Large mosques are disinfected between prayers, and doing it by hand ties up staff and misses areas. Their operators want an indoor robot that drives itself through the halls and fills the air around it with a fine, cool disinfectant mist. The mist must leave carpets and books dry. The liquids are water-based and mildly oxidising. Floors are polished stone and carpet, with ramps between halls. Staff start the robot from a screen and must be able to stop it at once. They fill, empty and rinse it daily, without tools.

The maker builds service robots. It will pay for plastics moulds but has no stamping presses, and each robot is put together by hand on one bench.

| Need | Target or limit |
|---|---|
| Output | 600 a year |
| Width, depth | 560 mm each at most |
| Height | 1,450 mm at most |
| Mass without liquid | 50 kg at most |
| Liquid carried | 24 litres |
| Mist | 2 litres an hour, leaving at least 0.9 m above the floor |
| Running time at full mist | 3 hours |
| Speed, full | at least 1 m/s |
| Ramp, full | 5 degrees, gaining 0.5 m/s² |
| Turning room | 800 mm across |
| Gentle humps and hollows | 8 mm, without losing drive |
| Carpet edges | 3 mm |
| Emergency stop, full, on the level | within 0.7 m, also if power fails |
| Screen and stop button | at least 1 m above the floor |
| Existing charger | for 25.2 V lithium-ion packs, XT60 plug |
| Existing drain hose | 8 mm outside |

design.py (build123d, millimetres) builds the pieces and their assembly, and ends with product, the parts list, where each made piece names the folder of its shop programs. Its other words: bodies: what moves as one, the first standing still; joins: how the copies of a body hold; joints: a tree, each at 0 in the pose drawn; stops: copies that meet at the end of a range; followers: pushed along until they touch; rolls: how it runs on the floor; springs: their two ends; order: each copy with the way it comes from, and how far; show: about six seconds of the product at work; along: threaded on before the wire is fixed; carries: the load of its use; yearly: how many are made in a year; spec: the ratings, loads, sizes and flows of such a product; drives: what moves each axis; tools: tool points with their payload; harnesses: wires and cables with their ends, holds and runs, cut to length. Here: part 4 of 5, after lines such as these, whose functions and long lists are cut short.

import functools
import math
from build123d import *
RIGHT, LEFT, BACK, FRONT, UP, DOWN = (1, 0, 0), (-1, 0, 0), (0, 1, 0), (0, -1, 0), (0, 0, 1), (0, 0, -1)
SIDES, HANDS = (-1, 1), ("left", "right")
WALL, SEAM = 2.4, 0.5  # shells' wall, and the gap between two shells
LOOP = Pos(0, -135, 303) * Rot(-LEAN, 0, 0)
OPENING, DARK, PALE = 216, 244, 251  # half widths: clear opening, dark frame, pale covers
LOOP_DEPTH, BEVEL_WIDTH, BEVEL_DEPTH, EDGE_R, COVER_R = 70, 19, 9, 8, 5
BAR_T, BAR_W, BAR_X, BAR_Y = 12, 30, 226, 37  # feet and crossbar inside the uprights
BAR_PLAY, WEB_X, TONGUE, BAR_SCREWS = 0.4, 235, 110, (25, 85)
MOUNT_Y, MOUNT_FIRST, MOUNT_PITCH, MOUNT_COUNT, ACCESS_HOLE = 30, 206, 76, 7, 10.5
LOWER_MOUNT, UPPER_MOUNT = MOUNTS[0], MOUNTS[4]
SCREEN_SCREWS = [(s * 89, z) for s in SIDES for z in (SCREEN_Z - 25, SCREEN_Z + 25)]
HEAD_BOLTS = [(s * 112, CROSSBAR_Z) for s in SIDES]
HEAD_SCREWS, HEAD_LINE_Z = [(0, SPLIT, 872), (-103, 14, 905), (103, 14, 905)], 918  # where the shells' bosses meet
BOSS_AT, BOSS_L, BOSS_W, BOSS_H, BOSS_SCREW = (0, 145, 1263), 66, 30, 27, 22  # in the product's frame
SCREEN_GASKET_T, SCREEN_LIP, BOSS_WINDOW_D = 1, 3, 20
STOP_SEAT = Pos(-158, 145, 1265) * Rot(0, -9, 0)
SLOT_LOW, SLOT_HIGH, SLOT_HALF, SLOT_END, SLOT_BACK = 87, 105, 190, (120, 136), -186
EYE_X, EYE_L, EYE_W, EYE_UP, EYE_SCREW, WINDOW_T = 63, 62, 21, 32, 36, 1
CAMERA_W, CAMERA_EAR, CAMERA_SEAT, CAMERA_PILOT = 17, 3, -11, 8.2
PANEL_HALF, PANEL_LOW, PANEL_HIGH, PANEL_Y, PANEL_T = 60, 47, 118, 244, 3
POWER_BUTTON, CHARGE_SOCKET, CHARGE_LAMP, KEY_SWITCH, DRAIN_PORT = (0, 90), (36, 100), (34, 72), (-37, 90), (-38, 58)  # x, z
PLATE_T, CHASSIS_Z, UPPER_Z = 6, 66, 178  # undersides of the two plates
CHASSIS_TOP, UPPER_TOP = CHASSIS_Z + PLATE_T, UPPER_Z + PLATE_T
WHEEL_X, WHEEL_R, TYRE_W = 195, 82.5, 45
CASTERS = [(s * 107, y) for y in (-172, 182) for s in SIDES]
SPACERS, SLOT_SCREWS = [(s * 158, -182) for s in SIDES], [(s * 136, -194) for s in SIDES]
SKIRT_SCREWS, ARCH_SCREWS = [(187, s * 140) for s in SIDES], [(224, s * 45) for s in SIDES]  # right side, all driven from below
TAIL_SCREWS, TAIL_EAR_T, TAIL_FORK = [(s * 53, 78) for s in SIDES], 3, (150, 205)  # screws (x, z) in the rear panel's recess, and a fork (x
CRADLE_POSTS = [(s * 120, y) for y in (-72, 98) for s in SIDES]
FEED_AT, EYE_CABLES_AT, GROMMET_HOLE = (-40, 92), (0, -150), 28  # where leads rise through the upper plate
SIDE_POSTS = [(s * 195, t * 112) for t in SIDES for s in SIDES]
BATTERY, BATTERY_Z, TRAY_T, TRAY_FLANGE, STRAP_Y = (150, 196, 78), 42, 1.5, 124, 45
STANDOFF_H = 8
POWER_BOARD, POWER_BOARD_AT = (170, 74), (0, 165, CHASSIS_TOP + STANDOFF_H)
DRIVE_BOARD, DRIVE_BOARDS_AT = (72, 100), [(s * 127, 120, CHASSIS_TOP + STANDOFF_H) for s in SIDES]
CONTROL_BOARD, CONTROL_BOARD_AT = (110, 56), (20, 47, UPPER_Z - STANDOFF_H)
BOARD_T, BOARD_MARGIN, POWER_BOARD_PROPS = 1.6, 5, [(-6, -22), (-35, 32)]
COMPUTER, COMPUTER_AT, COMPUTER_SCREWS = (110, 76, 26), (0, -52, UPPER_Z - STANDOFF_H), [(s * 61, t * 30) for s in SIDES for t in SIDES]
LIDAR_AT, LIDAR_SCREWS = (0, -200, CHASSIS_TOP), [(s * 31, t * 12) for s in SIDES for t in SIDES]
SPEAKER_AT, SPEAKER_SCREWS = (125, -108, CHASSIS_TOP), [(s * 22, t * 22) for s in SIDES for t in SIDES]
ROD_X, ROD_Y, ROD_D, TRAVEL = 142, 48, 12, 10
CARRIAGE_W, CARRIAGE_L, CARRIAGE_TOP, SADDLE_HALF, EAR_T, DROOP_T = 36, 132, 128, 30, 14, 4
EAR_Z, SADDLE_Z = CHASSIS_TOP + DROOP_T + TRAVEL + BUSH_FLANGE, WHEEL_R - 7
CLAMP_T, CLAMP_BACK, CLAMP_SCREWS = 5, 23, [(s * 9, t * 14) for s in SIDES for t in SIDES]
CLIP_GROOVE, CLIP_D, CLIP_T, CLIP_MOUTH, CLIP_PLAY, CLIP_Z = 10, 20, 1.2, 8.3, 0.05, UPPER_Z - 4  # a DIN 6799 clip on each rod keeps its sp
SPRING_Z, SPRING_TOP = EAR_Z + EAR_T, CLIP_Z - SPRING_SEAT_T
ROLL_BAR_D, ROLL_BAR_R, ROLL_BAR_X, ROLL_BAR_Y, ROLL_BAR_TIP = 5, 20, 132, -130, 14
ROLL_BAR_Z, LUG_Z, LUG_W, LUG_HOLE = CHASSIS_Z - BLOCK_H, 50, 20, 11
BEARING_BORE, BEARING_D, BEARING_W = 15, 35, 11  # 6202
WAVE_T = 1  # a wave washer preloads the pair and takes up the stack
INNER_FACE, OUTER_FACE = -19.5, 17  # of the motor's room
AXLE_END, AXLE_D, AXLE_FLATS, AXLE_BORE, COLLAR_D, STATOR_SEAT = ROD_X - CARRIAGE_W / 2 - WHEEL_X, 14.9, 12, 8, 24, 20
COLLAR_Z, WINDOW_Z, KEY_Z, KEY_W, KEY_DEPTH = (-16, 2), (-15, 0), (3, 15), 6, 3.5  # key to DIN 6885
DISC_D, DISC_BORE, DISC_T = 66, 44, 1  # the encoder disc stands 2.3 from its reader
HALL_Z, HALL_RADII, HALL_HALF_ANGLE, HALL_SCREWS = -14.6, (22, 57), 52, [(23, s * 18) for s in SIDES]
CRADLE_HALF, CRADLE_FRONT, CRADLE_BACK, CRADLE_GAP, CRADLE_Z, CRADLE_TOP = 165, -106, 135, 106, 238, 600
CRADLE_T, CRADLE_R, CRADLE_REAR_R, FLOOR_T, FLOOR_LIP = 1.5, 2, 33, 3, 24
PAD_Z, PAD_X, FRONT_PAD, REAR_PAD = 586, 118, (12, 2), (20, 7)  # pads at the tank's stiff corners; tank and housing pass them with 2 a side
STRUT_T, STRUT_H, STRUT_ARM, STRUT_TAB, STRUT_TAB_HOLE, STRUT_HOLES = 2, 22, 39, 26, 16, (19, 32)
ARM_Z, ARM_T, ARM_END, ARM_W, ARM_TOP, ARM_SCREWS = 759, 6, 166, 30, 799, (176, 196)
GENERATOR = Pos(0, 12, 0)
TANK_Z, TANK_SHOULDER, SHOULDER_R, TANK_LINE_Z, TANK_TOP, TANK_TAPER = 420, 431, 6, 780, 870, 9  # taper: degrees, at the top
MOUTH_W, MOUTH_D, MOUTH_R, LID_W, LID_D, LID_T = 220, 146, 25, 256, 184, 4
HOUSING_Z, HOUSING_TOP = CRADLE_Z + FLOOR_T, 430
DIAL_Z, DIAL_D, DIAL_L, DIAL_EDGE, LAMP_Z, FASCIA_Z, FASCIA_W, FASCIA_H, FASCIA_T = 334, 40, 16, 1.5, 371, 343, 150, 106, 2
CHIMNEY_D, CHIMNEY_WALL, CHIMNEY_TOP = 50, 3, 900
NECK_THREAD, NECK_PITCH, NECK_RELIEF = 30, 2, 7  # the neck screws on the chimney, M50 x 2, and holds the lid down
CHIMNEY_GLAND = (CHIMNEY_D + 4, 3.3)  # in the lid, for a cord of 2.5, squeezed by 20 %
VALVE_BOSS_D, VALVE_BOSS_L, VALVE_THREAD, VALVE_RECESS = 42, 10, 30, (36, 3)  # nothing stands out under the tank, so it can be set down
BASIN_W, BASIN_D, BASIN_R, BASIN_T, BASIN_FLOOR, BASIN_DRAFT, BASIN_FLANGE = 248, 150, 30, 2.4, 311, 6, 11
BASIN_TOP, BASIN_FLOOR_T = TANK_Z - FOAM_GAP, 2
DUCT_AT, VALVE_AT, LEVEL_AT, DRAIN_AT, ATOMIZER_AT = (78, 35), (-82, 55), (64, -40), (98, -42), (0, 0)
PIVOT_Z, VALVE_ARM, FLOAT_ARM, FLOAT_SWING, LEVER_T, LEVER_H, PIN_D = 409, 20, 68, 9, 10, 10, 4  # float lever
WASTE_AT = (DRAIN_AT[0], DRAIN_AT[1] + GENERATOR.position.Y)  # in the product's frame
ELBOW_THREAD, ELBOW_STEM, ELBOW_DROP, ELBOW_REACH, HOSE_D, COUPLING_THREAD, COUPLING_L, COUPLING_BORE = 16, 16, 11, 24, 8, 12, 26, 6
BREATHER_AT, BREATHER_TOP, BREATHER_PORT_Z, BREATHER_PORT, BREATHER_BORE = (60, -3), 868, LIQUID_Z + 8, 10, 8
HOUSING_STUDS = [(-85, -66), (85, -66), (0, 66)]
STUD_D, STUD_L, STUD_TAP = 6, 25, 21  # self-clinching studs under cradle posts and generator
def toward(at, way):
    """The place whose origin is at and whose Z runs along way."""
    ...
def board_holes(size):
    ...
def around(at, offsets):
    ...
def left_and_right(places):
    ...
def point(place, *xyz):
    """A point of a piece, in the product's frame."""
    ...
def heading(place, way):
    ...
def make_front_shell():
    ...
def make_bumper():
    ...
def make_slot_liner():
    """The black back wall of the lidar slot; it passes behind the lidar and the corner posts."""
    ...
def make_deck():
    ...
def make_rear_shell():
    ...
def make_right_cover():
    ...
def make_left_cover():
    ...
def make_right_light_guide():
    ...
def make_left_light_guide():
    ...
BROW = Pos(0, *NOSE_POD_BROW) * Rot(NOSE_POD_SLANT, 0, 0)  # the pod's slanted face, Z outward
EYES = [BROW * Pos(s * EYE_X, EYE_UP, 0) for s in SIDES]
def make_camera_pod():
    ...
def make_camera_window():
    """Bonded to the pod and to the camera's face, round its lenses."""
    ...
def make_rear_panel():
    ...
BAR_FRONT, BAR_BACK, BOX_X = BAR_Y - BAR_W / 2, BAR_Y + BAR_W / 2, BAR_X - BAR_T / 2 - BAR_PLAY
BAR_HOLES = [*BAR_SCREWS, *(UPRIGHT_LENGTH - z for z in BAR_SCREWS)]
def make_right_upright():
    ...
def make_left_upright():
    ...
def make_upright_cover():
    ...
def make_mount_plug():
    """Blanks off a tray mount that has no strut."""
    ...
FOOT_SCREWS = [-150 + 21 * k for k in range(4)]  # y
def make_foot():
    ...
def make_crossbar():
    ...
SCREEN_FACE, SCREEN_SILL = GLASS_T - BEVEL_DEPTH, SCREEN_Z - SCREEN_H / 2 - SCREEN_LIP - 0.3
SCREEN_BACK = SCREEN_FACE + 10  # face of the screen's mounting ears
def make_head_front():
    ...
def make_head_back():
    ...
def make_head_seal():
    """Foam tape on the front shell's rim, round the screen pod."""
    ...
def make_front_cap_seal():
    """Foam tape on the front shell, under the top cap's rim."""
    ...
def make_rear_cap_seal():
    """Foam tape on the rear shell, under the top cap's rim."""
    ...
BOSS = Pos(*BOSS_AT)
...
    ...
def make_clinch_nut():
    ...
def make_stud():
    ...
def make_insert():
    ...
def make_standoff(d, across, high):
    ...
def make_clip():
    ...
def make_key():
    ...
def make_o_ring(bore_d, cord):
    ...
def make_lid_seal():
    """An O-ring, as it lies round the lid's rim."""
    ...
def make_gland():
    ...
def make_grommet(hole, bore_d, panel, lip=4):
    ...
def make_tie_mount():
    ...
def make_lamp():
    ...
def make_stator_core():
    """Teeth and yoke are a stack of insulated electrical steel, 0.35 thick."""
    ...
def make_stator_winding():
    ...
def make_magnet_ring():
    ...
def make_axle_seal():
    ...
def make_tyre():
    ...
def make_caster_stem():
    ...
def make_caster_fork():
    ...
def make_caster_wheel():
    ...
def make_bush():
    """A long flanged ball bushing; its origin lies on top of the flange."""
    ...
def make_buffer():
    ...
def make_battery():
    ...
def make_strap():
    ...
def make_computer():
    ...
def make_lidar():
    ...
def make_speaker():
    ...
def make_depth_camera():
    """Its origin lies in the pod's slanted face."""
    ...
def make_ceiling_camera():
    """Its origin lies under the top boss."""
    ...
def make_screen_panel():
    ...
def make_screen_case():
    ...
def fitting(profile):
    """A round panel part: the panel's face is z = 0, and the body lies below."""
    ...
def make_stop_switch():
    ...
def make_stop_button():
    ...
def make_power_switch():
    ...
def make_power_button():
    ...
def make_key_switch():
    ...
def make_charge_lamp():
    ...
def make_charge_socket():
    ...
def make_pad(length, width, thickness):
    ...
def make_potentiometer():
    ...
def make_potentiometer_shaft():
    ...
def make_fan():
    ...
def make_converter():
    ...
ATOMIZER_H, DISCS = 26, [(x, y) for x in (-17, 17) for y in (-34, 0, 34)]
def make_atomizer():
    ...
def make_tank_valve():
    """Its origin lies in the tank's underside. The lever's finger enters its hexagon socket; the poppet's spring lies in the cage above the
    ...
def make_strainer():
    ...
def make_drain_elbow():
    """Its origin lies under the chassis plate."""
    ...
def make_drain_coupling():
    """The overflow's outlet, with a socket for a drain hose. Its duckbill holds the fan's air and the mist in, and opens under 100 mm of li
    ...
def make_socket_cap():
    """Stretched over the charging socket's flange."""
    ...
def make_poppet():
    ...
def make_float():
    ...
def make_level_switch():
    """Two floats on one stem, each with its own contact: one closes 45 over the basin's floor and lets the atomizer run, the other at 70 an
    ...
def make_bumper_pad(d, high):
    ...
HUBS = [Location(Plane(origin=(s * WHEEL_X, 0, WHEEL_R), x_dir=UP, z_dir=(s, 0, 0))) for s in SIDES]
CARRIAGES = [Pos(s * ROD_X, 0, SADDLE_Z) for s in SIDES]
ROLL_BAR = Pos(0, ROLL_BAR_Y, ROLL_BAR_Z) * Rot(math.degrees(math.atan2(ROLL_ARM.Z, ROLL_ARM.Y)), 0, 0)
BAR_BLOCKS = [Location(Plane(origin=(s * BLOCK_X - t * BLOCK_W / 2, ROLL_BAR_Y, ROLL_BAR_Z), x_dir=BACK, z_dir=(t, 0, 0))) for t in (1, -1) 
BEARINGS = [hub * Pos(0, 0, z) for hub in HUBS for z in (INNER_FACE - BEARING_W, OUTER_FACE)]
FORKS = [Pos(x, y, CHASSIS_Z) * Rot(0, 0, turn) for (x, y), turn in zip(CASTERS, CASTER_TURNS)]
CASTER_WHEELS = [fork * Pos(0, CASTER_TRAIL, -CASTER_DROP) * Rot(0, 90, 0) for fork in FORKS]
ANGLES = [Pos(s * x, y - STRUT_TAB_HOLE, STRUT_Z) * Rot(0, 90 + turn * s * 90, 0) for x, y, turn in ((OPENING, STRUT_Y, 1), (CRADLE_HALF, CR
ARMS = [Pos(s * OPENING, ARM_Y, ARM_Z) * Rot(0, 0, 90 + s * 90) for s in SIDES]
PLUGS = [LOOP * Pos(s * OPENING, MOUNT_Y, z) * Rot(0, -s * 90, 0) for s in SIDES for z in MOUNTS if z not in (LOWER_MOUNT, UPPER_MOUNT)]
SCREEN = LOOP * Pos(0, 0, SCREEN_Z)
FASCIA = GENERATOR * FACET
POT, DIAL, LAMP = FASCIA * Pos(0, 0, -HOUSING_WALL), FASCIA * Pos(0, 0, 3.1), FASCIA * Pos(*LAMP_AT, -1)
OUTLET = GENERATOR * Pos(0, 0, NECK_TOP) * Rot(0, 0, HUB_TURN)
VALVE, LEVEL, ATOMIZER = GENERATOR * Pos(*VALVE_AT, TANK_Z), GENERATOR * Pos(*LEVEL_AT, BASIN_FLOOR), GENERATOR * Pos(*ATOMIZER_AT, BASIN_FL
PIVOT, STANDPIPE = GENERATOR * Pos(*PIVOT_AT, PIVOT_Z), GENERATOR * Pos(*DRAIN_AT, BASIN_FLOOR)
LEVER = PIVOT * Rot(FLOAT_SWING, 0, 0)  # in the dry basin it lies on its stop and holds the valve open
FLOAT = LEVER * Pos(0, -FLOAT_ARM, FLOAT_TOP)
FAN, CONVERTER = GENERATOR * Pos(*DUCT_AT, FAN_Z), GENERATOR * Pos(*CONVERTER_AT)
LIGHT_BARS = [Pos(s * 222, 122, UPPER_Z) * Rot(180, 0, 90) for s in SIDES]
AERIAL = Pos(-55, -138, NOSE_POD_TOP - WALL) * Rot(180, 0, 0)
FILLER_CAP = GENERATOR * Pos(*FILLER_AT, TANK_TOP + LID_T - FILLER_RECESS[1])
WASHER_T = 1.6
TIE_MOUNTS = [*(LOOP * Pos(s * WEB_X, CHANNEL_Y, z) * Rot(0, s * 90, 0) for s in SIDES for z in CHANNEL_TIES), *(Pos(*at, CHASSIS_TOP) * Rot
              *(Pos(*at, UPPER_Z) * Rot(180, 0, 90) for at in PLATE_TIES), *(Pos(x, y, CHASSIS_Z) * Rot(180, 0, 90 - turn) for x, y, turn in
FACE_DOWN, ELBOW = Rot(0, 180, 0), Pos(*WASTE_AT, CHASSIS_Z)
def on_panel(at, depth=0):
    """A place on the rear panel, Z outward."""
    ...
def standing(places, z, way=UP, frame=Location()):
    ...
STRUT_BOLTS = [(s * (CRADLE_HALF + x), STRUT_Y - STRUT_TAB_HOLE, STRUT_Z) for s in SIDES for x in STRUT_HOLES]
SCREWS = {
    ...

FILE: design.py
    ("ISO7380", 5, 6): {f"{hand} inner angle": [toward((s * FLOOR_HALF, CRADLE_STRUT_Y, STRUT_Z), (-s, 0, 0))] for s, hand in zip(SIDES, HANDS)},
    **{("ISO7380", 5, length): {f"{hand} {use}": [LOOP * toward((s * BOX_X, MOUNT_Y, z), (s, 0, 0))] for s, hand in zip(SIDES, HANDS)}
       for length, use, z in ((8, "outer angle", LOWER_MOUNT), (10, "arm", UPPER_MOUNT))},
    ("ISO7380", 6, 12): {
        **{f"{hand} {use}": [LOOP * toward((s * WEB_X, BAR_Y, z), (s, 0, 0)) for z in zs] for s, hand in zip(SIDES, HANDS) for use, zs in (("tongue", BAR_HOLES[:2]), ("crossbar", BAR_HOLES[2:]))},
        "cradle floor": standing(CRADLE_POSTS, FLOOR_TOP)},
    ("ISO7380", 6, 16): {"posts below": standing([*SIDE_POSTS, *RODS], CHASSIS_Z, DOWN), "posts above": standing([*CASTERS, *SIDE_POSTS, *RODS], UPPER_TOP)},
    ("ISO4762", 6, 20): {
        **{f"{hand} clamp": standing(around((s * ROD_X, 0), CLAMP_SCREWS), CLAMP_Z, DOWN) for s, hand in zip(SIDES, HANDS)},
        "feet": standing([(s * BAR_X, y) for s in SIDES for y in FOOT_SCREWS], UPPER_Z, DOWN)},
    ("TAPPING", 2.9, 6.5): {"screen": [LOOP * toward((x, SCREEN_BACK + 1, z), BACK) for x, z in SCREEN_SCREWS]},
    ("TAPPING", 2.9, 9.5): {
        "eyes": [eye * toward((s * EYE_SCREW, CAMERA_EAR, -13), DOWN) for eye in EYES for s in SIDES],
        "socket": [on_panel(CHARGE_SOCKET) * Pos(s * 12.5, 0, 2.5) for s in SIDES],
        "mist board": standing(around(MIST_BOARD_AT, board_holes(MIST_BOARD)), MIST_BOARD_AT[2] + BOARD_T, UP, GENERATOR)},
    ("TAPPING", 2.9, 13): {"boss": standing([(s * BOSS_SCREW, 0) for s in SIDES], -WALL - 1.5, DOWN, BOSS)},
    ("TAPPING", 3.5, 9.5): {"converter": standing([(0, s * CONVERTER_SCREW) for s in SIDES], 2, UP, CONVERTER)},
    ("TAPPING", 3.5, 13): {"head": [LOOP * toward((x, y + 3, z), BACK) for x, y, z in HEAD_SCREWS]},
    ("TAPPING", 3.5, 38): {"fan": standing(FAN_SCREWS, FAN_Z + FAN_H + 3, UP, GENERATOR)},
}
INSERTS = [*standing(SPACERS, SLOT_HIGH, DOWN), *map(on_panel, TAIL_SCREWS), *(LOOP * toward((x, BAR_FRONT, z), BACK) for x, z in HEAD_BOLTS),
           *standing(left_and_right(ARCH_SCREWS), UPPER_TOP, DOWN)]


def copies(piece, places):
    return [place * piece for place in places]


def screws(*size):
    return copies(make_screw(*size), [place for places in SCREWS[size].values() for place in places])


if __name__ == "__main__":
    assembly = Compound(children=[
        Pos(0, 0, CHASSIS_Z) * make_chassis_plate(),  # Chassis plate-1
        Pos(0, 0, UPPER_Z) * make_upper_plate(),  # Upper plate-1
        *copies(make_corner_post(), standing(CASTERS, CHASSIS_TOP)),  # Corner post
        *copies(make_side_post(), standing(SIDE_POSTS, CHASSIS_TOP)),  # Side post
        *copies(make_caster_stem(), standing(CASTERS, CHASSIS_Z)),  # Caster stem
        *copies(make_caster_fork(), FORKS),  # Caster fork
        *copies(make_caster_wheel(), CASTER_WHEELS),  # Caster wheel
        *copies(make_guide_rod(), standing(RODS, CHASSIS_TOP)),  # Guide rod
        *copies(make_droop_washer(), standing(RODS, CHASSIS_TOP)),  # Droop washer
        *copies(make_spring(), standing(RODS, SPRING_Z)),  # Spring
        *copies(make_spring_seat(), standing(RODS, SPRING_TOP)),  # Spring seat
        *copies(make_clip(), [Pos(x, y, CLIP_Z) * Rot(0, 0, 180 * (x > 0)) for x, y in RODS]),  # Rod clip
        *copies(make_bush(), standing(RODS, EAR_Z)),  # Bush
        *copies(make_carriage(), CARRIAGES),  # Carriage
        *copies(make_buffer(), [Pos(s * ROD_X, 0, CARRIAGE_TOP) for s in SIDES]),  # Buffer
        *copies(make_axle_clamp(), [Pos(s * ROD_X, 0, CLAMP_Z) for s in SIDES]),  # Axle clamp
        *copies(make_grommet(LUG_HOLE, ROLL_BAR_D, CLAMP_T, 1.2), [toward((s * ROLL_BAR_X, -SADDLE_HALF, LUG_Z), BACK) for s in SIDES]),  # Bar grommet
        ROLL_BAR * make_anti_roll_bar(),  # Anti roll bar-1
        *copies(make_bar_block(), BAR_BLOCKS),  # Bar block
        *copies(make_axle(), HUBS),  # Axle
        *copies(make_key(), [hub * Pos(STATOR_SEAT / 2 - KEY_DEPTH, 0, sum(KEY_Z) / 2) * Rot(0, 90, 0) for hub in HUBS]),  # Key
        *copies(make_axle_seal(), [hub * Pos(0, 0, AXLE_END) for hub in HUBS]),  # Axle seal
        *copies(make_stator_core(), HUBS),  # Stator
        *copies(make_stator_winding(), HUBS),  # Winding
        *copies(make_magnet_ring(), HUBS),  # Magnet ring
        *copies(make_hall_board(), [hub * Pos(0, 0, HALL_Z) for hub in HUBS]),  # Hall board
        *copies(ring(DISC_D, DISC_BORE, DISC_T), [hub * Pos(0, 0, INNER_FACE) for hub in HUBS]),  # Encoder disc
        *copies(ring(21.4, BEARING_BORE, BEARING_W), BEARINGS),  # Bearing inner ring
        *copies(ring(BEARING_D, 21.6, BEARING_W), BEARINGS),  # Bearing outer ring
        *copies(ring(20, BEARING_BORE + 0.2, WAVE_T), [hub * Pos(0, 0, AXLE_SHOULDER) for hub in HUBS]),  # Wave washer
        *copies(make_rim(), HUBS),  # Rim
        *copies(make_motor_cover(), HUBS),  # Motor cover
        *copies(make_tyre(), HUBS),  # Tyre
        Pos(0, 0, BATTERY_Z) * make_battery_tray(),  # Battery tray-1
        Pos(0, 0, BATTERY_Z) * make_battery(),  # Battery-1
        *copies(make_strap(), [Pos(0, s * STRAP_Y, BATTERY_Z) for s in SIDES]),  # Strap
        *copies(make_standoff(3, 5.5, STANDOFF_H), [*standing(LOWER_STANDOFFS, CHASSIS_TOP), *standing(CONTROL_STANDOFFS + COMPUTER_STANDOFFS, UPPER_Z, DOWN)]),  # Board standoff
        Pos(*POWER_BOARD_AT) * make_power_board(),  # Power board-1
        *copies(make_drive_board(), [Pos(*at) for at in DRIVE_BOARDS_AT]),  # Drive board
        Pos(*CONTROL_BOARD_AT) * FACE_DOWN * make_control_board(),  # Control board-1
        Pos(*COMPUTER_AT) * FACE_DOWN * make_computer(),  # Computer-1
        Pos(*LIDAR_AT) * make_lidar(),  # Lidar-1
        Pos(*SPEAKER_AT) * make_speaker(),  # Speaker-1
        *copies(make_pad(70, 8, 3), LIGHT_BARS),  # Light bar
        *copies(make_grommet(GROMMET_HOLE, GROMMET_HOLE - 5, PLATE_T), standing([FEED_AT, EYE_CABLES_AT], UPPER_Z)),  # Grommet
        Location() * make_rear_panel(),  # Rear panel-1
        on_panel(POWER_BUTTON) * make_power_switch(),  # Power switch-1
        on_panel(POWER_BUTTON) * make_power_button(),  # Power button-1
        on_panel(KEY_SWITCH) * make_key_switch(),  # Key switch-1
        on_panel(CHARGE_LAMP) * make_charge_lamp(),  # Charge lamp-1
        on_panel(CHARGE_SOCKET) * make_charge_socket(),  # Charge socket-1
        on_panel(CHARGE_SOCKET) * make_socket_cap(),  # Socket cap-1
        on_panel(DRAIN_PORT) * make_drain_coupling(),  # Drain coupling-1
        on_panel(DRAIN_PORT, PANEL_T + 3) * make_nut(COUPLING_THREAD, 15, 3),  # Panel nut M12-1
        on_panel(POWER_BUTTON, PANEL_T + 3) * make_nut(22, 25, 3),  # Panel nut M22-1
        *copies(make_nut(16, 19, 3), [on_panel(KEY_SWITCH, PANEL_T + 3), STOP_SEAT * Pos(0, 0, -6)]),  # Panel nut M16
        *copies(make_nut(8, 11, 3), [on_panel(CHARGE_LAMP, PANEL_T + 3), LEVEL * Pos(0, 0, -BASIN_FLOOR_T - 3)]),  # Panel nut M8
        Location() * make_deck(),  # Deck-1
        Location() * make_front_shell(),  # Front shell-1
        Location() * make_bumper(),  # Bumper-1
        *copies(make_slot_spacer(), standing(SPACERS, SLOT_LOW)),  # Slot spacer
        Location() * make_slot_liner(),  # Slot liner-1
        Location() * make_rear_shell(),  # Rear shell-1
        Location() * make_left_cover(),  # Left cover-1
        Location() * make_right_cover(),  # Right cover-1
        Location() * make_left_light_guide(),  # Left light guide-1
        Location() * make_right_light_guide(),  # Right light guide-1
        Location() * make_camera_pod(),  # Camera pod-1
        *copies(make_camera_window(), [eye * Pos(0, 0, -WINDOW_T) for eye in EYES]),  # Camera window
        *copies(make_depth_camera(), EYES),  # Depth camera
        AERIAL * make_pad(46, 12, 1.5),  # Aerial-1
        *copies(make_foot(), [Location(Plane.YZ.offset(s * BAR_X - BAR_T / 2)) for s in SIDES]),  # Foot
        LOOP * make_left_upright(),  # Left upright-1
        LOOP * make_right_upright(),  # Right upright-1
        *copies(make_upright_cover(), [LOOP * Pos(s * DARK, LOOP_DEPTH / 2) * Rot(0, 0, -s * 90) for s in SIDES]),  # Upright cover
        *copies(make_mount_plug(), PLUGS),  # Mount plug
        *copies(make_tie_mount(), TIE_MOUNTS),  # Tie mount
        LOOP * make_crossbar(),  # Crossbar-1
        LOOP * make_head_front(),  # Head front-1
        LOOP * make_head_back(),  # Head back-1
        LOOP * make_top_cap(),  # Top cap-1
        BOSS * make_top_boss(),  # Top boss-1
        BOSS * make_boss_gasket(),  # Boss gasket-1
        BOSS * Pos(0, 0, BOSS_H - WINDOW_T) * make_boss_window(),  # Boss window-1
        LOOP * make_head_seal(),  # Head seal-1
        LOOP * make_front_cap_seal(),  # Front cap seal-1
        LOOP * make_rear_cap_seal(),  # Rear cap seal-1
        BOSS * make_ceiling_camera(),  # Ceiling camera-1
        STOP_SEAT * make_stop_switch(),  # Stop switch-1
        STOP_SEAT * make_stop_button(),  # Stop button-1
        SCREEN * Pos(0, SCREEN_FACE) * Rot(90, 0, 0) * make_screen_glass(),  # Screen glass-1
        SCREEN * Pos(0, SCREEN_FACE + SCREEN_GASKET_T) * Rot(90, 0, 0) * make_screen_gasket(),  # Screen gasket-1
        SCREEN * make_screen_panel(),  # Screen panel-1
        SCREEN * make_screen_case(),  # Screen case-1
        *copies(make_stud(), [*standing(CRADLE_POSTS, UPPER_Z), *standing(HOUSING_STUDS, CRADLE_Z, UP, GENERATOR)]),  # Stud
        *copies(make_cradle_post(), standing(CRADLE_POSTS, UPPER_TOP)),  # Cradle post
        Location() * make_cradle_floor(),  # Cradle floor-1
        Location() * make_cradle(),  # Cradle-1
        *copies(make_bumper_pad(*FRONT_PAD), [toward((s * PAD_X, CRADLE_FRONT + CRADLE_T, PAD_Z), FRONT) for s in SIDES]),  # Front pad
        *copies(make_bumper_pad(*REAR_PAD), [toward((s * PAD_X, CRADLE_BACK - CRADLE_T, PAD_Z), BACK) for s in SIDES]),  # Rear pad
        *copies(make_strut_angle(), ANGLES),  # Strut angle
        *copies(make_clinch_nut(), [angle * toward((STRUT_T, STRUT_TAB_HOLE, 0), RIGHT) for angle in ANGLES]),  # Clinch nut
        *copies(make_nut(4, 7, 3.2, 1.8), [toward((x, y + 2 * STRUT_T, z), BACK) for x, y, z in STRUT_BOLTS]),  # Lock nut M4
        *copies(make_upper_strut(), ARMS),  # Upper strut
        *copies(make_tank_steady(), [arm * Pos(0, 0, ARM_T) for arm in ARMS]),  # Tank steady
        GENERATOR * make_generator_housing(),  # Generator housing-1
        GENERATOR * Pos(0, 0, TANK_Z) * make_tank_seat(),  # Tank seat-1
        GENERATOR * make_generator_frame(),  # Generator frame-1
        FASCIA * make_dial_panel(),  # Dial panel-1
        POT * make_potentiometer(),  # Potentiometer-1
        POT * make_potentiometer_shaft(),  # Potentiometer shaft-1
        FASCIA * Pos(0, 0, FASCIA_T) * make_nut(7, 10, 2),  # Panel nut M7-1
        DIAL * make_dial(),  # Dial-1
        DIAL * toward((0, -13.5, DIAL_SCREW_Z), FRONT) * make_set_screw(),  # Set screw-1
        LAMP * make_lamp(),  # Mist lamp-1
        GENERATOR * Pos(*MIST_BOARD_AT) * make_mist_board(),  # Mist board-1
        CONVERTER * make_converter(),  # Converter-1
        GENERATOR * Pos(*DUCT_AT, HOUSING_FLOOR) * make_air_filter(),  # Air filter-1
        FAN * make_fan(),  # Fan-1
        FAN * Pos(0, 0, FAN_H) * make_air_duct(),  # Air duct-1
        toward((*FEED_AT, HOUSING_Z), DOWN) * make_gland(),  # Gland-1
        Pos(*FEED_AT, HOUSING_FLOOR) * make_nut(16, 22, 5),  # Gland nut-1
        *copies(ring(12, 6.4, WASHER_T), standing(HOUSING_STUDS, FRAME_TOP, UP, GENERATOR)),  # Washer M6
        *copies(make_nut(6, 10, 5.2, 1.8), standing(HOUSING_STUDS, FRAME_TOP + WASHER_T, UP, GENERATOR)),  # Lock nut M6
        Pos(*WASTE_AT, CHASSIS_TOP) * make_waste_pipe(),  # Waste pipe-1
        ELBOW * make_drain_elbow(),  # Drain elbow-1
        GENERATOR * make_basin(),  # Basin-1
        STANDPIPE * make_standpipe(),  # Standpipe-1
        STANDPIPE * Pos(0, 0, PLUG_RING_Z) * make_o_ring(12, 1.5),  # Standpipe O-ring-1
        *copies(make_o_ring(12, 1.5), [STANDPIPE * Pos(0, 0, SPOUT_RING_Z - BASIN_FLOOR_T), GENERATOR * Pos(*BREATHER_AT, BASIN_FLOOR + BREATHER_RING_Z)]),  # Pipe O-ring

        GENERATOR * Pos(*BREATHER_AT, BASIN_FLOOR) * make_breather_post(),  # Breather post-1
        PIVOT * Pos(0, 0, -PIVOT_H) * make_lever_post(),  # Lever post-1
        PIVOT * toward((-POST_D / 2, 0, 0), RIGHT) * fitting([(PIN_D - 0.8, 0), (PIN_D, 0.4), (PIN_D, POST_D - 0.4), (PIN_D - 0.8, POST_D)]),  # Lever pin-1
        LEVER * Location(Plane.YZ.offset(-LEVER_T / 2)) * make_float_lever(),  # Float lever-1
        FLOAT * make_float(),  # Float-1
        ATOMIZER * make_atomizer(),  # Atomizer-1
        *copies(fitting([(20, 0), (20, 1.2)]), standing(DISCS, ATOMIZER_H - 3, UP, ATOMIZER)),  # Atomizer disc
        ATOMIZER * Pos(0, 0, -BASIN_FLOOR_T - 5) * make_nut(12, 17, 5),  # Atomizer nut-1
        LEVEL * make_level_switch(),  # Level switch-1
        GENERATOR * Pos(0, 0, BASIN_TOP) * make_tank_gasket(),  # Tank gasket-1
        GENERATOR * make_tank(),  # Tank-1
        GENERATOR * Pos(0, 0, TANK_Z) * make_chimney(),  # Chimney-1
        GENERATOR * Pos(*BREATHER_AT, TANK_Z) * make_breather_pipe(),  # Breather pipe-1
        *copies(make_side_strip(), [GENERATOR * Rot(0, 0, 90 - s * 90) for s in SIDES]),  # Side strip
        VALVE * make_valve_boss(),  # Valve boss-1
        VALVE * make_tank_valve(),  # Tank valve-1
        VALVE * Pos(0, 0, VALVE_BOSS_L) * make_strainer(),  # Strainer-1
        VALVE * Pos(0, 0, POPPET_OPEN) * make_poppet(),  # Poppet-1
        GENERATOR * Pos(0, 0, TANK_TOP) * make_lid(),  # Lid-1
        GENERATOR * Pos(0, 0, TANK_TOP - LID_GROOVE / 2) * make_lid_seal(),  # Lid seal-1
        GENERATOR * Pos(0, 0, TANK_TOP + LID_T - CHIMNEY_GLAND[1] / 2) * make_o_ring(49.5, 2.5),  # Chimney O-ring-1
        FILLER_CAP * make_filler_cap(),  # Filler cap-1
        FILLER_CAP * Pos(0, 0, CAP_RING_Z) * make_o_ring(47.5, 2.5),  # Cap O-ring-1
        GENERATOR * Pos(0, 0, TANK_TOP + LID_T) * make_neck(),  # Neck-1
        GENERATOR * Pos(0, 0, TANK_TOP + LID_T + RING_Z) * make_o_ring(67, 2.5),  # O-ring-1
        OUTLET * make_outlet_hub(),  # Outlet hub-1
        *copies(make_outlet_tube(), [OUTLET * tube for tube in TUBES]),  # Outlet tube
        *copies(make_insert(), INSERTS),  # Insert
        *screws("ISO7380", 3, 6),  # Button screw 3x6
        *screws("ISO7380", 4, 8),  # Button screw 4x8
        *screws("ISO7380", 4, 10),  # Button screw 4x10
        *screws("ISO7380", 4, 12),  # Button screw 4x12
        *screws("ISO7380", 4, 16),  # Button screw 4x16
        *screws("ISO7380", 4, 20),  # Button screw 4x20
        *screws("ISO7380", 5, 6),  # Button screw 5x6
        *screws("ISO7380", 5, 8),  # Button screw 5x8
        *screws("ISO7380", 5, 10),  # Button screw 5x10
        *screws("ISO7380", 6, 12),  # Button screw 6x12
        *screws("ISO7380", 6, 16),  # Button screw 6x16
        *screws("ISO4762", 4, 12),  # Cap screw 4x12
        *screws("ISO4762", 4, 40),  # Cap screw 4x40
        *screws("ISO4762", 4, 45),  # Cap screw 4x45
        *screws("ISO4762", 6, 20),  # Cap screw 6x20
        *screws("TAPPING", 2.9, 6.5),  # Tapping screw 2.9x6.5
        *screws("TAPPING", 2.9, 9.5),  # Tapping screw 2.9x9.5
        *screws("TAPPING", 2.9, 13),  # Tapping screw 2.9x13
        *screws("TAPPING", 3.5, 9.5),  # Tapping screw 3.5x9.5
        *screws("TAPPING", 3.5, 13),  # Tapping screw 3.5x13
        *screws("TAPPING", 3.5, 38),  # Tapping screw 3.5x38
    ])


# ---------------------------------------------------------------- pieces

def screw_name(standard, d, length):
    return {"ISO7380": "Button", "ISO4762": "Cap", "TAPPING": "Tapping"}[standard] + f" screw {d}x{length}"


def named(piece, *numbers):
    return [f"{piece}-{k}" for k in numbers]


def every(piece, count):
    return named(piece, *range(1, count + 1))


def thread(d, pitch, z0, z1, male=True, at=(0, 0)):
    return {"male": male, "d": d, "pitch": pitch, "from": [*at, z0], "to": [*at, z1]}


def made(material, finish, *names):
    return {name: {"folder": name.lower().replace(" ", "_"), "material": material, "finish": finish} for name in names}


def unit(name, material, finish, grams, *threads):
    return {"bought": name, "material": material, "finish": finish, "grams": grams, **({"threads": threads} if threads else {})}


def panel_nut(d, pitch, high, grams, material="brass", finish="nickel"):
    return unit(f"panel nut M{d} x {pitch}", material, finish, grams, thread(d, pitch, 0, high, False))


GRAPHITE, WHITE, BLACK = "#222326 paint", "#ecebe7 paint", "#101012 plastic"
MOTOR = "frameless outer-rotor BLDC motor 118 x 25, 24 V 150 W, 5 N m rated, 12 N m peak"
CASTER = "swivel castor 50 mm, stem M10 x 20, 40 kg"
TOUCHSCREEN = "7 inch touchscreen 1024 x 600, USB-C, 5 V 3 W"
MISTER = "ultrasonic atomizer, 6 discs, 1.7 MHz, 36 V 130 W, 2 L/h, with sealed stem"
STOP = "emergency stop switch 16 mm, latching, 2 NC, 24 V 3 A, IP65 with its panel seal and leads"
PUSH_SWITCH = "latching push switch 22 mm, 24 V 5 A"
POTENTIOMETER = "potentiometer 16 mm, 10k linear, 270 degrees, long bush"
TANK_VALVE = "tank outlet valve M30 x 1.5 with its seal, spring-closed poppet 0.4 N with silicone face"
SEAM_TAPE = "self-adhesive closed-cell foam tape 0.75 thick, cut from the roll"
PIECES = {
    **made("mild steel S235", "#1b1b1e paint", "Chassis plate"),
    **made("aluminium 5052-H32", "aluminium", "Upper plate"),
    **made("aluminium 6061-T6", "aluminium", "Corner post", "Side post", "Carriage", "Foot", "Crossbar", "Dial"),
    **made("aluminium 6061-T6", "black anodised aluminium", "Rim", "Motor cover", "Upper strut", "Cradle post"),
    **made("aluminium 6063-T6", "#27282b paint", "Left upright", "Right upright"),
    **made("steel DC01", "#1b1b1e paint", "Cradle", "Cradle floor", "Strut angle"),
    **made("galvanised steel DX51D", "zinc steel", "Battery tray"),
    **made("mild steel S235", "zinc steel", "Axle clamp"),
    **made("steel C45", "blackened steel", "Axle"),
    **made("hardened shaft steel", "steel", "Guide rod"),
    **made("spring steel", "steel", "Spring", "Anti roll bar"),
    **made("brass C360", "brass", "Slot spacer"),
    **made("acetal (POM)", BLACK, "Tank steady", "Spring seat", "Bar block"),
    **made("rubber EPDM", "black rubber", "Droop washer"),
    **made("foam", "dark grey foam", "Air filter", "Tank gasket", "Boss gasket", "Screen gasket"),  # open-cell polyurethane and EPDM sponge
    **made("ABS", GRAPHITE, "Front shell", "Deck", "Rear shell", "Camera pod", "Head front", "Head back"),
    **made("ABS", "#38393b paint", "Bumper"),
    **made("ABS", WHITE, "Left cover", "Right cover", "Top cap", "Top boss"),
    **made("ABS", "#19191c plastic", "Rear panel"),
    **made("acetal (POM)", "#45464a plastic", "Mount plug"),
    **made("ABS", "#0a0a0b plastic", "Slot liner", "Air duct", "Generator frame"),
    **made("resin", "#8fd0ff plastic", "Left light guide", "Right light guide"),
    **made("ABS", "#ecebe7 plastic", "Upright cover"),
    **made("HDPE", "#ecebe7 plastic", "Generator housing", "Tank seat", "Tank", "Chimney", "Valve boss", "Neck", "Outlet hub", "Outlet tube"),
    **made("HDPE", "white plastic", "Basin", "Standpipe", "Lever post", "Float lever", "Breather post", "Breather pipe"),
    **made("HDPE", "#19191c plastic", "Lid", "Filler cap", "Side strip", "Waste pipe"),
    **made("acrylic", "#050507 plastic", "Screen glass", "Dial panel", "Camera window"),
    **made("acrylic", "clear", "Boss window"),
    **made("FR4", "green plastic", "Power board", "Drive board", "Control board", "Mist board", "Hall board"),
    "Stator": unit(MOTOR, "steel", "steel", 620, *(thread(3, 0.5, HALL_Z + BOARD_T, HALL_Z + BOARD_T + 7, False, at) for at in HALL_SCREWS)),
    "Winding": unit(MOTOR, "copper", "copper", 300),
    "Magnet ring": unit(MOTOR, "steel", "nickel", 390),
    "Encoder disc": unit("reflective grating disc 66 x 44, 1024 lines", "aluminium", "chrome", 5),
    "Axle seal": unit("EPDM cable bush for a bore of 8", "rubber EPDM", "black rubber", 0.6),
    "Tyre": unit("solid rubber tyre 165 x 45", "rubber", "black rubber", 300),
    "Bearing inner ring": {"bought": "BEARING 6202"}, "Bearing outer ring": {"bought": "BEARING 6202"},
    "Wave washer": unit("wave spring washer 15 x 20, free height 2, 120 N at 1", "spring steel", "blackened steel", 0.6),
    "Bush": unit("flanged linear ball bushing LMK12LUU, 12 x 21 x 57", "steel", "steel", 100),
    "Bar grommet": unit("polyurethane grommet 5 x 11 for a plate of 5", "rubber", "black rubber", 1),
    "Key": unit("parallel key DIN 6885 A 6 x 6 x 12", "steel", "steel", 3),
    "Buffer": unit("rubber buffer 25 x 40, 70 Shore A, stud M6", "rubber", "black rubber", 28, thread(6, 1, 0, -10)),
    "Caster stem": unit(CASTER, "steel", "zinc steel", 40, thread(10, 1.5, 0, 20)),
    "Caster fork": unit(CASTER, "steel", "blackened steel", 80),
    "Caster wheel": unit(CASTER, "PA6", "#1c1c1e plastic", 40),
    "Battery": unit("lithium-ion battery pack 25.2 V 25 Ah with BMS, protection and thermistor, 30 A, 50 A for 10 s", "plastic", "#1f62c4 plastic", 4200),
    "Strap": unit("hook-and-loop webbing strap 25 x 500", "fabric", "black fabric", 12),
    "Computer": unit("ARM computer with Wi-Fi and fan, 12 V 15 W", "aluminium", "black anodised aluminium", 320),
    "Lidar": unit("2D lidar 54 x 54 x 29, 12 m, 5 V 1.5 W", "plastic", BLACK, 60),
    "Depth camera": unit("depth camera module 62 x 17 with USB lead, 5 V 2 W", "aluminium", BLACK, 30),
    "Ceiling camera": unit("infrared camera module with USB lead, 5 V 1.5 W", "plastic", BLACK, 20),
    "Screen panel": unit(TOUCHSCREEN, "glass", "#9cc4ee plastic", 110), "Screen case": unit(TOUCHSCREEN, "steel", "zinc steel", 190),
    "Speaker": unit("loudspeaker 50 mm, 8 ohm 2 W", "steel", "blackened steel", 60),
    "Aerial": unit("adhesive Wi-Fi antenna with coax lead", "plastic", BLACK, 3),
    "Light bar": unit("blue LED bar 70 x 8, 12 V 1 W, adhesive", "plastic", "#8fd0ff plastic", 5),
    "Stop switch": unit(STOP, "plastic", "#dcdcda plastic", 12, thread(16, 1, 0, -12)), "Stop button": unit(STOP, "plastic", "#dcdcda plastic", 13),
    "Power switch": unit(PUSH_SWITCH, "plastic", "#a81e2c plastic", 20, thread(22, 1, 0, -12)), "Power button": unit(PUSH_SWITCH, "plastic", "#d8283a plastic", 5),
    "Key switch": unit("key switch 16 mm, 24 V 4 A", "zinc", "blackened steel", 25, thread(16, 1, 0, -12)),
    "Charge lamp": unit("amber LED indicator 8 mm, 24 V 0.2 W", "brass", "brass", 5, thread(8, 1, 0, -12)),
    "Charge socket": unit("XT60E-M panel socket, 30 A", "plastic", "#e8b820 plastic", 8),
    "Potentiometer": unit(POTENTIOMETER, "steel", "zinc steel", 7, thread(7, 0.75, 0, POT_BUSH)),
    "Potentiometer shaft": unit(POTENTIOMETER, "aluminium", "aluminium", 2),
    "Mist lamp": {"bought": "LED 5"},
    "Converter": unit("potted step-up converter 24 V to 36 V, 4 A, set down to 28 by its control input", "aluminium", "aluminium", 280),
    "Fan": unit("fan 60 x 25, 24 V 3 W, IP55", "plastic", BLACK, 65),
    "Atomizer": unit(MISTER, "stainless steel 316", "stainless steel", 650, thread(12, 1.5, 0, -12)),
    "Atomizer disc": unit(MISTER, "ceramic", "white plastic", 2),
    "Level switch": unit("two-point reed float switch M8, PP, two separate contacts, with its seal, 24 V 0.5 A", "PP", "white plastic", 16, thread(8, 1, 0, -12)),
    "Tank valve": unit(TANK_VALVE, "PP", "white plastic", 6, thread(VALVE_THREAD, 1.5, VALVE_RECESS[1], VALVE_BOSS_L)), "Poppet": unit(TANK_VALVE, "PP", "#3a78c8 plastic", 0.5),
    "Float": unit("hollow PP float 60 x 36 with M4 insert", "PP", "#3a78c8 plastic", 33, thread(4, 0.7, 0, -10, False)),
    "Lever pin": {"bought": f"ISO2338 {PIN_D}x{POST_D}", "material": "stainless steel 316"},
    "Strainer": unit("push-on thimble strainer 22 x 20, PP mesh 0.15", "PP", "white plastic", 2),
    "Drain elbow": unit("push-in swivel elbow M16 x 1.5 for hose 8, PP, with thread seal", "PP", BLACK, 8, thread(ELBOW_THREAD, 1.5, 0, ELBOW_STEM)),
    "Drain coupling": unit("push-in panel coupling M12 x 1 for hose 8, PP, with EPDM duckbill that opens at 1 kPa", "PP", BLACK, 4, thread(COUPLING_THREAD, 1, 0, -12)),
    "Socket cap": unit("rubber dust cap for an XT60E panel socket", "rubber", "#e8b820 plastic", 3),
    **{name: unit(SEAM_TAPE, "foam", "dark grey foam", 0.2) for name in ("Head seal", "Front cap seal", "Rear cap seal")},
    "Front pad": {"bought": "FOOT {}x{}".format(*FRONT_PAD)}, "Rear pad": {"bought": "FOOT {}x{}".format(*REAR_PAD)}, "Rod clip": {"bought": f"DIN6799 {CLIP_GROOVE}"},
    "Grommet": unit("EPDM cable grommet 23 x 28", "rubber EPDM", "black rubber", 3),
    "O-ring": {"bought": "ORING 67x2.5", "material": "rubber EPDM"}, "Standpipe O-ring": {"bought": "ORING 12x1.5", "material": "rubber EPDM"},
    "Chimney O-ring": {"bought": "ORING 49.5x2.5", "material": "rubber EPDM"}, "Pipe O-ring": {"bought": "ORING 12x1.5", "material": "rubber EPDM"},
    "Cap O-ring": {"bought": "ORING 47.5x2.5", "material": "rubber EPDM"},  # the cap comes out with about 28 N
    "Lid seal": unit("EPDM sealing ring, cord 3.5, 670 round", "rubber EPDM", "black rubber", 8),
    "Gland": unit("cable gland M16 x 1.5 with long thread", "PA6", BLACK, 7, thread(16, 1.5, 0, -13)),
    "Tie mount": unit("adhesive cable tie mount 19 x 19", "PA6", "white plastic", 1),
    "Panel nut M22": panel_nut(22, 1, 3, 4), "Panel nut M16": panel_nut(16, 1, 3, 2.8), "Panel nut M12": panel_nut(COUPLING_THREAD, 1, 3, 2), "Panel nut M8": panel_nut(8, 1, 3, 1.4), "Panel nut M7": panel_nut(7, 0.75, 2, 0.8),
    "Gland nut": panel_nut(16, 1.5, 5, 1.3, "PA6", BLACK), "Atomizer nut": panel_nut(12, 1.5, 5, 5.4, "stainless steel 316", "stainless steel"),
    "Board standoff": unit("hex standoff M3 x 8, male-female", "brass", "brass", 2, thread(3, 0.5, 0, -5.5), thread(3, 0.5, 8, 2, False)),
    "Lock nut M6": {"bought": "ISO7040 M6"}, "Lock nut M4": {"bought": "ISO10511 M4"}, "Clinch nut": {"bought": "CLINCH M5"}, "Stud": {"bought": f"STUD M{STUD_D}x{STUD_L}"},
    "Washer M6": {"bought": "ISO7089 M6"}, "Insert": {"bought": "INSERT M4x8"}, "Set screw": {"bought": "ISO4026 M4x12"},
    **{screw_name(*size): {"bought": f"{size[0]} {'' if size[0] == 'TAPPING' else 'M'}{size[1]}x{size[2]}"} for size in SCREWS},
}
PIECES["Button screw 4x16"]["material"] = "stainless steel 316"
PIECES["Button screw 3x6"]["finish"] = PIECES["Button screw 4x20"]["finish"] = "zinc steel"
PIECES["Waste pipe"]["threads"] = [thread(ELBOW_THREAD, 1.5, 0, WASTE_TAP, False)]
PIECES["Chimney"]["threads"] = [thread(CHIMNEY_D, NECK_PITCH, CHIMNEY_L, CHIMNEY_L - NECK_THREAD + NECK_RELIEF)]
PIECES["Neck"]["threads"] = [thread(CHIMNEY_D, NECK_PITCH, NECK_RELIEF, NECK_THREAD, False)]
PIECES["Standpipe"]["threads"] = [thread(PLUG_THREAD, PLUG_PITCH, -PLUG_L, SOCKET_Z - BASIN_FLOOR_T)]
PIECES["Basin"]["threads"] = [thread(PLUG_THREAD, PLUG_PITCH, SPOUT_AT.position.Z + SOCKET_Z, SPOUT_AT.position.Z + SPOUT_THREAD_Z, False, DRAIN_AT)]


# ---------------------------------------------------------------- order of assembly

def fasteners(use):
    """The copies of the screws of one use, and the way that their heads point."""
    size = next(size for size, uses in SCREWS.items() if use in uses)
    uses = [name for name, places in SCREWS[size].items() for _ in places]
    return named(screw_name(*size), *(k + 1 for k, name in enumerate(uses) if name == use)), heading(SCREWS[size][use][0], UP), size[2]


def put(names, way=None, travel=0, **more):
    return {"put": [names] if isinstance(names, str) else names, **({"from": way, "travel": travel} if way else {}), **more}


def drive_in(*uses, clear=2):
    return [put(names, way, length + clear) for names, way, length in map(fasteners, uses)]


def group(name, steps, way=None, travel=0, **more):
    return [{"group": name, "steps": steps}, put("@" + name, way, travel, **more)]


def drive_module(k, hand):
    out, inward, inner, outer = heading(HUBS[k - 1], UP), heading(HUBS[k - 1], DOWN), 2 * k - 1, 2 * k
    bearing = lambda n: [f"Bearing inner ring-{n}", f"Bearing outer ring-{n}"]
    return group(f"{hand} drive", [
        put(f"Axle-{k}"), put(f"Key-{k}", UP, 10), put([f"Stator-{k}", f"Winding-{k}"], out, 50), put(f"Axle seal-{k}", inward, 10),
        put(f"Hall board-{k}", inward, 70), *drive_in(f"{hand} hall"),
        *group(f"{hand} end cover", [put(f"Motor cover-{k}"), put(bearing(inner), out, 15), put(f"Encoder disc-{k}", out, 5)], inward, 60), put(f"Wave washer-{k}", out, 15),
        # Three long guide studs in the rim's threads run in the cover's holes, and keep the magnets off the stator until the bearing is on
        *group(f"{hand} rotor", [put(f"Rim-{k}"), put(bearing(outer), inward, 55), put(f"Magnet ring-{k}", inward, 40), put(f"Tyre-{k}", inward, 50)], out, 60), *drive_in(f"{hand} cover"),
        *group(f"{hand} slider", [put(f"Carriage-{k}"), put(named("Bush", inner, outer), DOWN, 70), *drive_in(f"{hand} bushes", clear=18), put(f"Buffer-{k}", UP, 12)], UP, 100),
        *group(f"{hand} axle clamp", [put(f"Axle clamp-{k}"), put(f"Bar grommet-{k}", FRONT, 10)], DOWN, 80), *drive_in(f"{hand} clamp")], UP, 200)


ALONG, BEHIND, AHEAD = heading(LOOP, UP), heading(LOOP, BACK), heading(LOOP, FRONT)
BROW_OUT, BROW_IN = heading(BROW, UP), heading(BROW, DOWN)


def lifted_in(lift):
    """Down into the cradle, from in front of the loop."""
    return [[0, 0, lift], [0, -400, 0]]


ORDER = [
    put("Chassis plate-1"), put(every("Side post", 4) + every("Guide rod", 4), UP, 20),
    *drive_in("posts below"), put(every("Droop washer", 4) + named("Tie mount", 7, 8), UP, 125),
    put(named("Tie mount", 14, 15), DOWN, 10), put(every("Board standoff", 14), UP, 8), put(["Power board-1", *every("Drive board", 2), "Lidar-1", "Speaker-1"], UP, 130), put("Slot liner-1", UP, 130),
    *drive_in("lower boards", "lidar and speaker"),
    *drive_module(1, "left"), *drive_module(2, "right"),
    # With the wheels at full droop, one seat at a time is pressed 27 down its rod, with 29 N, and clipped; the upper plate then goes on and off without load
    put(every("Spring", 4), UP, 80), put(every("Spring seat", 4), UP, 40), put(named("Rod clip", 1, 2), LEFT, 20), put(named("Rod clip", 3, 4), RIGHT, 20),
    *group("anti-roll bar", [put("Anti roll bar-1"), put(named("Bar block", 1, 2), UP, 10), put(named("Bar block", 3, 4), DOWN, 10)], path=[[0, -22, 0], [0, 0, -70]]), *drive_in("bar blocks"),
    put(every("Corner post", 4), UP, 80), *(put([f"Caster stem-{k}", f"Caster fork-{k}", f"Caster wheel-{k}"], DOWN, 25) for k in (1, 2, 3, 4)),
    *group("rear panel", [put("Rear panel-1"), put(named("Insert", 3, 4), BACK, 10), put(["Power switch-1", "Power button-1"], BACK, 30), put(["Key switch-1", "Charge lamp-1", "Charge socket-1", "Drain coupling-1"], BACK, 30),
                          put(["Panel nut M22-1", "Panel nut M16-1", "Panel nut M12-1", "Panel nut M8-1"], FRONT, 40), *drive_in("socket"), put("Socket cap-1", BACK, 10)], BACK, 50), *drive_in("panel"),
    *group("upper plate", [put("Upper plate-1"), put(every("Stud", 4), DOWN, 20), put(every("Foot", 2), UP, 10), *drive_in("feet"), put(every("Grommet", 2), UP, 12), put(every("Light bar", 2), DOWN, 10),
                           put(named("Tie mount", *range(9, 14)), DOWN, 10), put(named("Board standoff", *range(15, 23)), DOWN, 8),
                           put(["Control board-1", "Computer-1"], DOWN, 130), *drive_in("control board", "computer")], UP, 60),
    *drive_in("posts above"),
    *group("camera pod", [put("Camera pod-1"), put(every("Depth camera", 2), BROW_IN, 80), *drive_in("eyes"), put(every("Camera window", 2), BROW_OUT, 5),
                          put("Aerial-1", DOWN, 70)], UP, 80), *drive_in("pod"),
    put("Deck-1", ALONG, 260), *drive_in("deck"), put(every("Cradle post", 4), UP, 65),
    put(["Left upright-1", "Right upright-1"], ALONG, TONGUE + 10), *drive_in("left tongue", "right tongue"),
    put("Crossbar-1", ALONG, TONGUE + 10), *drive_in("left crossbar", "right crossbar"),
    put(named("Tie mount", 1, 2, 3), LEFT, 20), put(named("Tie mount", 4, 5, 6), RIGHT, 20),
    put(named("Mount plug", 1, 2, 3, 4, 5), RIGHT, 10), put(named("Mount plug", 6, 7, 8, 9, 10), LEFT, 10),
    *group("head front", [put("Head front-1"), put(named("Insert", 5, 6), BEHIND, 20), put(["Screen panel-1", "Screen case-1"], path=[Vector(BEHIND) * 6, Vector(ALONG) * 24, Vector(BEHIND) * 50]),
                          *drive_in("screen"), put("Screen gasket-1", AHEAD, 10), put("Screen glass-1", AHEAD, 10), put("Head seal-1", BEHIND, 10), put("Front cap seal-1", ALONG, 160)], AHEAD, 60),
    *group("top cap", [put("Top cap-1"), put("Boss gasket-1", UP, 20), put("Top boss-1", UP, 20), put("Boss window-1", UP, 5), put("Ceiling camera-1", DOWN, 40), *drive_in("boss"),
                       put(["Stop switch-1", "Stop button-1"], heading(STOP_SEAT, UP), 30), put("Panel nut M16-2", heading(STOP_SEAT, DOWN), 25)], ALONG, 160), *drive_in("head bolts"),
    *group("head back", [put("Head back-1"), put("Rear cap seal-1", ALONG, 130)], BEHIND, 50), *drive_in("head", "head bar"),
    *group("left angle", [put("Strut angle-1"), put("Clinch nut-1", RIGHT, 5)], RIGHT, 20), *group("right angle", [put("Strut angle-2"), put("Clinch nut-2", LEFT, 5)], LEFT, 20),
    *drive_in("left outer angle", "right outer angle", clear=26),
    *group("cradle", [put("Cradle-1"), *group("cradle floor", [put("Cradle floor-1"), put(named("Stud", 5, 6, 7), DOWN, 20)], DOWN, 30),
                      *drive_in("cradle back", "cradle left", "cradle right"), put(every("Front pad", 2), BACK, 20), put(every("Rear pad", 2), FRONT, 20),
                      *group("left cradle angle", [put("Strut angle-3"), put("Clinch nut-3", LEFT, 5)], LEFT, 10),
                      *group("right cradle angle", [put("Strut angle-4"), put("Clinch nut-4", RIGHT, 5)], RIGHT, 10),
                      *drive_in("left inner angle", "right inner angle")], BACK, 400),
    *drive_in("cradle floor", clear=370), *drive_in("struts"), put(every("Lock nut M4", 4), BACK, 8),
    *group("generator", [put("Generator housing-1"), put("Tank seat-1", UP, 35), put(["Potentiometer-1", "Potentiometer shaft-1"], path=[[0, 70, 0], [0, 0, 120]]),
                         put("Dial panel-1", FRONT, 20), put("Panel nut M7-1", heading(DIAL, UP), 20), put("Mist lamp-1", path=[[0, 60, 0], [0, 0, 80]]),
                         put("Dial-1", heading(DIAL, UP), 15), put("Set screw-1", heading(DIAL, FRONT), 20), put("Generator frame-1", path=[[0, 0, 20], [-7, 0, 0], [0, 0, 170]]),
                         put("Gland-1", DOWN, 15), put("Gland nut-1", path=[[0, 0, 20], [0, -20, 0], [0, 0, 180]]),
                         put(["Mist board-1", "Converter-1"], UP, 190), *drive_in("mist board", "converter"),
                         put("Fan-1", UP, 180), put("Air duct-1", UP, 160), *drive_in("fan")], path=lifted_in(390)),
    put(every("Washer M6", 3), UP, 370), put(every("Lock nut M6", 3), UP, 370), put("Waste pipe-1", UP, 570), put("Drain elbow-1", DOWN, 20),
    *group("basin", [put("Basin-1"), put(["Lever post-1", "Breather post-1"], UP, 125),
                     put("Pipe O-ring-1", DOWN, 10), put("Pipe O-ring-2", UP, 10),
                     put(["Atomizer-1", *every("Atomizer disc", 6)], UP, 120), put("Level switch-1", UP, 120), put(["Atomizer nut-1", "Panel nut M8-2"], DOWN, 15),
                     *group("float", [put("Float lever-1"), put("Float-1", DOWN, 10), *drive_in("float")], UP, 60), put("Lever pin-1", RIGHT, 22),
                     *group("standpipe", [put("Standpipe-1"), put("Standpipe O-ring-1", DOWN, 8)], UP, 120)], path=lifted_in(330)),
    put("Air filter-1", path=[[0, 0, -20], [220, 0, 0]]),
    put("Tank gasket-1", path=lifted_in(195)),
    *group("tank", [put("Tank-1"), put(["Chimney-1", "Breather pipe-1"], UP, 470), put("Valve boss-1", DOWN, 15),
                    *group("tank valve", [put(["Tank valve-1", "Poppet-1"]), put("Strainer-1", UP, 25)], DOWN, 35), put("Side strip-1", LEFT, 30), put("Side strip-2", RIGHT, 30)], path=lifted_in(195)),
    put(every("Upper strut", 2), BACK, 150), *drive_in("left arm", "right arm", clear=26), put(every("Tank steady", 2), BACK, 170), *drive_in("steadies"),
    *group("lid", [put("Lid-1"), put("Lid seal-1", DOWN, 10)], UP, 45), put("Chimney O-ring-1", UP, 35), put("Neck-1", UP, 30), put("O-ring-1", UP, 12),
    *group("filler cap", [put("Filler cap-1"), put("Cap O-ring-1", DOWN, 10)], UP, 15),
    *group("outlet", [put("Outlet hub-1"), *(put(f"Outlet tube-{k + 1}", heading(OUTLET * tube, UP), 25) for k, tube in enumerate(TUBES))], UP, 20),
    *group("battery", [put("Battery tray-1"), put("Battery-1", UP, 30), put(every("Strap", 2), in_place="wound")], DOWN, 130), *drive_in("tray"),
    put("Upright cover-1", LEFT, 20), put("Upright cover-2", RIGHT, 20),
    *group("left cover", [put("Left cover-1"), put(named("Insert", 7, 8), DOWN, 10), put("Left light guide-1", RIGHT, 10)], LEFT, 120),
    *group("right cover", [put("Right cover-1"), put(named("Insert", 9, 10), DOWN, 10), put("Right light guide-1", LEFT, 10)], RIGHT, 120),
    put("Bumper-1", FRONT, 80), *drive_in("slot"), put(every("Slot spacer", 2), FRONT, 60),
    *group("front shell", [put("Front shell-1"), put(named("Insert", 1, 2), DOWN, 10)], FRONT, 180),
    *drive_in("nose"), put("Rear shell-1", BACK, 80), *drive_in("tail"),
    *drive_in("skirts"), *drive_in("arches", clear=150),
]


# ---------------------------------------------------------------- bodies, joints and joins

# Full, the robot weighs 68 kg with its centre 415 high. Gaining 0.5 m/s2 up 5 degrees takes 4.4 N m a wheel: 53 N at a tyre that carries 115 N.
BODIES, JOINTS, STOPS, SPRINGS, DRIVES = {"frame": []}, [], [], [], []
JOINS = [
    *([f"Insert-{2 * k + n}", f"{shell}-1", "press"] for k, shell in enumerate(("Front shell", "Rear panel", "Head front", "Left cover", "Right cover")) for n in (1, 2)),  # knurled and melted in
    *([f"Clinch nut-{k}", f"Strut angle-{k}", "press"] for k in (1, 2, 3, 4)),
    *([f"Stud-{k}", "Upper plate-1" if k < 5 else "Cradle floor-1", "press"] for k in range(1, 8)),  # their ribbed heads are clinched flush into the sheet
    ["Screen gasket-1", "Head front-1", "glue"], ["Screen glass-1", "Screen gasket-1", "glue"], ["Screen gasket-1", "Screen panel-1", "glue"],  # self-adhesive
    ["Boss window-1", "Top boss-1", "glue"], ["Aerial-1", "Camera pod-1", "glue"],
    ["Head seal-1", "Head front-1", "glue"], ["Front cap seal-1", "Head front-1", "glue"], ["Rear cap seal-1", "Head back-1", "glue"],
    *([f"Tie mount-{k}", "Upper plate-1" if k < 14 else "Chassis plate-1", "glue"] for k in range(9, 16)),
    *([pad, "Cradle-1", "glue"] for pad in every("Front pad", 2) + every("Rear pad", 2)),  # self-adhesive
    ["Mist lamp-1", "Dial panel-1", "glue"], *([washer, "Chassis plate-1", "glue"] for washer in every("Droop washer", 4)),
    *([piece, "Tank-1", "weld"] for piece in ("Chimney-1", "Breather pipe-1", "Valve boss-1", *every("Side strip", 2))), *([tube, "Outlet hub-1", "weld"] for tube in every("Outlet tube", 4)),  # round seams are hot-gas welded from below and pared flush, flat seams welded on a hot plate
    *([piece, "Basin-1", "weld"] for piece in ("Lever post-1", "Breather post-1")), ["Tank seat-1", "Generator housing-1", "weld"],
    ["Lever pin-1", "Lever post-1", "press"],
    ["Air filter-1", "Generator frame-1", "press"], ["Strainer-1", "Tank valve-1", "press"], ["Socket cap-1", "Charge socket-1", "press"],  # soft push fits, made and undone by hand
    ["Basin-1", "Tank seat-1", "rests"], ["Tank gasket-1", "Basin-1", "rests"], ["Tank-1", "Tank seat-1", "rests"], ["Waste pipe-1", "Chassis plate-1", "rests"],
]
for k, s, hand in zip((1, 2), SIDES, HANDS):
    pair, upright = (2 * k - 1, 2 * k), f"{hand.title()} upright-1"
    BODIES[f"{hand} carriage"] = [*(f"{piece}-{k}" for piece in ("Carriage", "Buffer", "Axle clamp", "Bar grommet", "Axle", "Axle seal", "Wave washer", "Key", "Stator", "Winding", "Hall board")),
                                  *named("Bush", *pair), *named("Bearing inner ring", *pair), *(screw for use in ("hall", "clamp", "bushes") for screw in fasteners(f"{hand} {use}")[0])]
    BODIES[f"{hand} wheel"] = [*(f"{piece}-{k}" for piece in ("Rim", "Motor cover", "Magnet ring", "Encoder disc", "Tyre")), *named("Bearing outer ring", *pair), *fasteners(f"{hand} cover")[0]]
    JOINTS += [{"name": f"{hand} suspension", "type": "slide", "on": "frame", "moves": f"{hand} carriage", "at": [s * ROD_X, 0, (EAR_Z + CARRIAGE_TOP) / 2], "axis": UP, "range": [-TRAVEL, TRAVEL]},
               {"name": f"{hand} wheel", "type": "hinge", "on": f"{hand} carriage", "moves": f"{hand} wheel", "at": [s * WHEEL_X, 0, WHEEL_R], "axis": RIGHT}]
    STOPS += [{"joint": f"{hand} suspension", "at": TRAVEL, "between": [f"Buffer-{k}", "Upper plate-1"]},
              {"joint": f"{hand} suspension", "at": -TRAVEL, "between": [f"Bush-{2 * k}", f"Droop washer-{2 * k}"]}]
    SPRINGS += [{"copy": f"Spring-{n}", "from": [f"{hand} carriage", [*RODS[n - 1], SPRING_Z]], "to": ["frame", [*RODS[n - 1], SPRING_TOP]]} for n in pair]
    DRIVES += [{"joint": f"{hand} wheel", "by": [f"Stator-{k}", f"Magnet ring-{k}"], "rated": 5, "peak": 12, "speed": 840, "brake": False}]
    JOINS += [[f"Bearing outer ring-{pair[0]}", f"Motor cover-{k}", "press"], [f"Bearing outer ring-{pair[1]}", f"Rim-{k}", "press"], [f"Stator-{k}", f"Axle-{k}", "press"],
              [f"Magnet ring-{k}", f"Rim-{k}", "glue"], [f"Tyre-{k}", f"Rim-{k}", "press"], [f"Encoder disc-{k}", f"Motor cover-{k}", "glue"],
              [f"Strap-{k}", "Battery-1", "tie"], [f"Strap-{k}", "Battery tray-1", "tie"], [f"Light bar-{k}", "Upper plate-1", "glue"],
              [f"{hand.title()} light guide-1", f"{hand.title()} cover-1", "glue"], [f"Camera window-{k}", "Camera pod-1", "glue"], [f"Camera window-{k}", f"Depth camera-{k}", "glue"],
              [f"Upright cover-{k}", upright, "snap"],
              *([f"Mount plug-{5 * k - n}", upright, "snap"] for n in range(5)), *([f"Tie mount-{3 * k - n}", upright, "glue"] for n in range(3))]
SPRINGS += [{"copy": "Anti roll bar-1", **{end: [f"{hand} carriage", point(ROLL_BAR, s * ROLL_BAR_X, ROLL_ARM.length, 0)] for end, s, hand in zip(("from", "to"), SIDES, HANDS)}}]
for k, (fork, wheel) in enumerate(zip(FORKS, CASTER_WHEELS), 1):
    BODIES[f"caster fork {k}"], BODIES[f"caster wheel {k}"] = [f"Caster fork-{k}"], [f"Caster wheel-{k}"]
    JOINTS += [{"name": f"swivel {k}", "type": "hinge", "on": "frame", "moves": f"caster fork {k}", "at": point(fork, 0, 0, -9), "axis": UP},
               {"name": f"caster {k}", "type": "hinge", "on": f"caster fork {k}", "moves": f"caster wheel {k}", "at": point(wheel, 0, 0, 0), "axis": heading(wheel, UP)}]
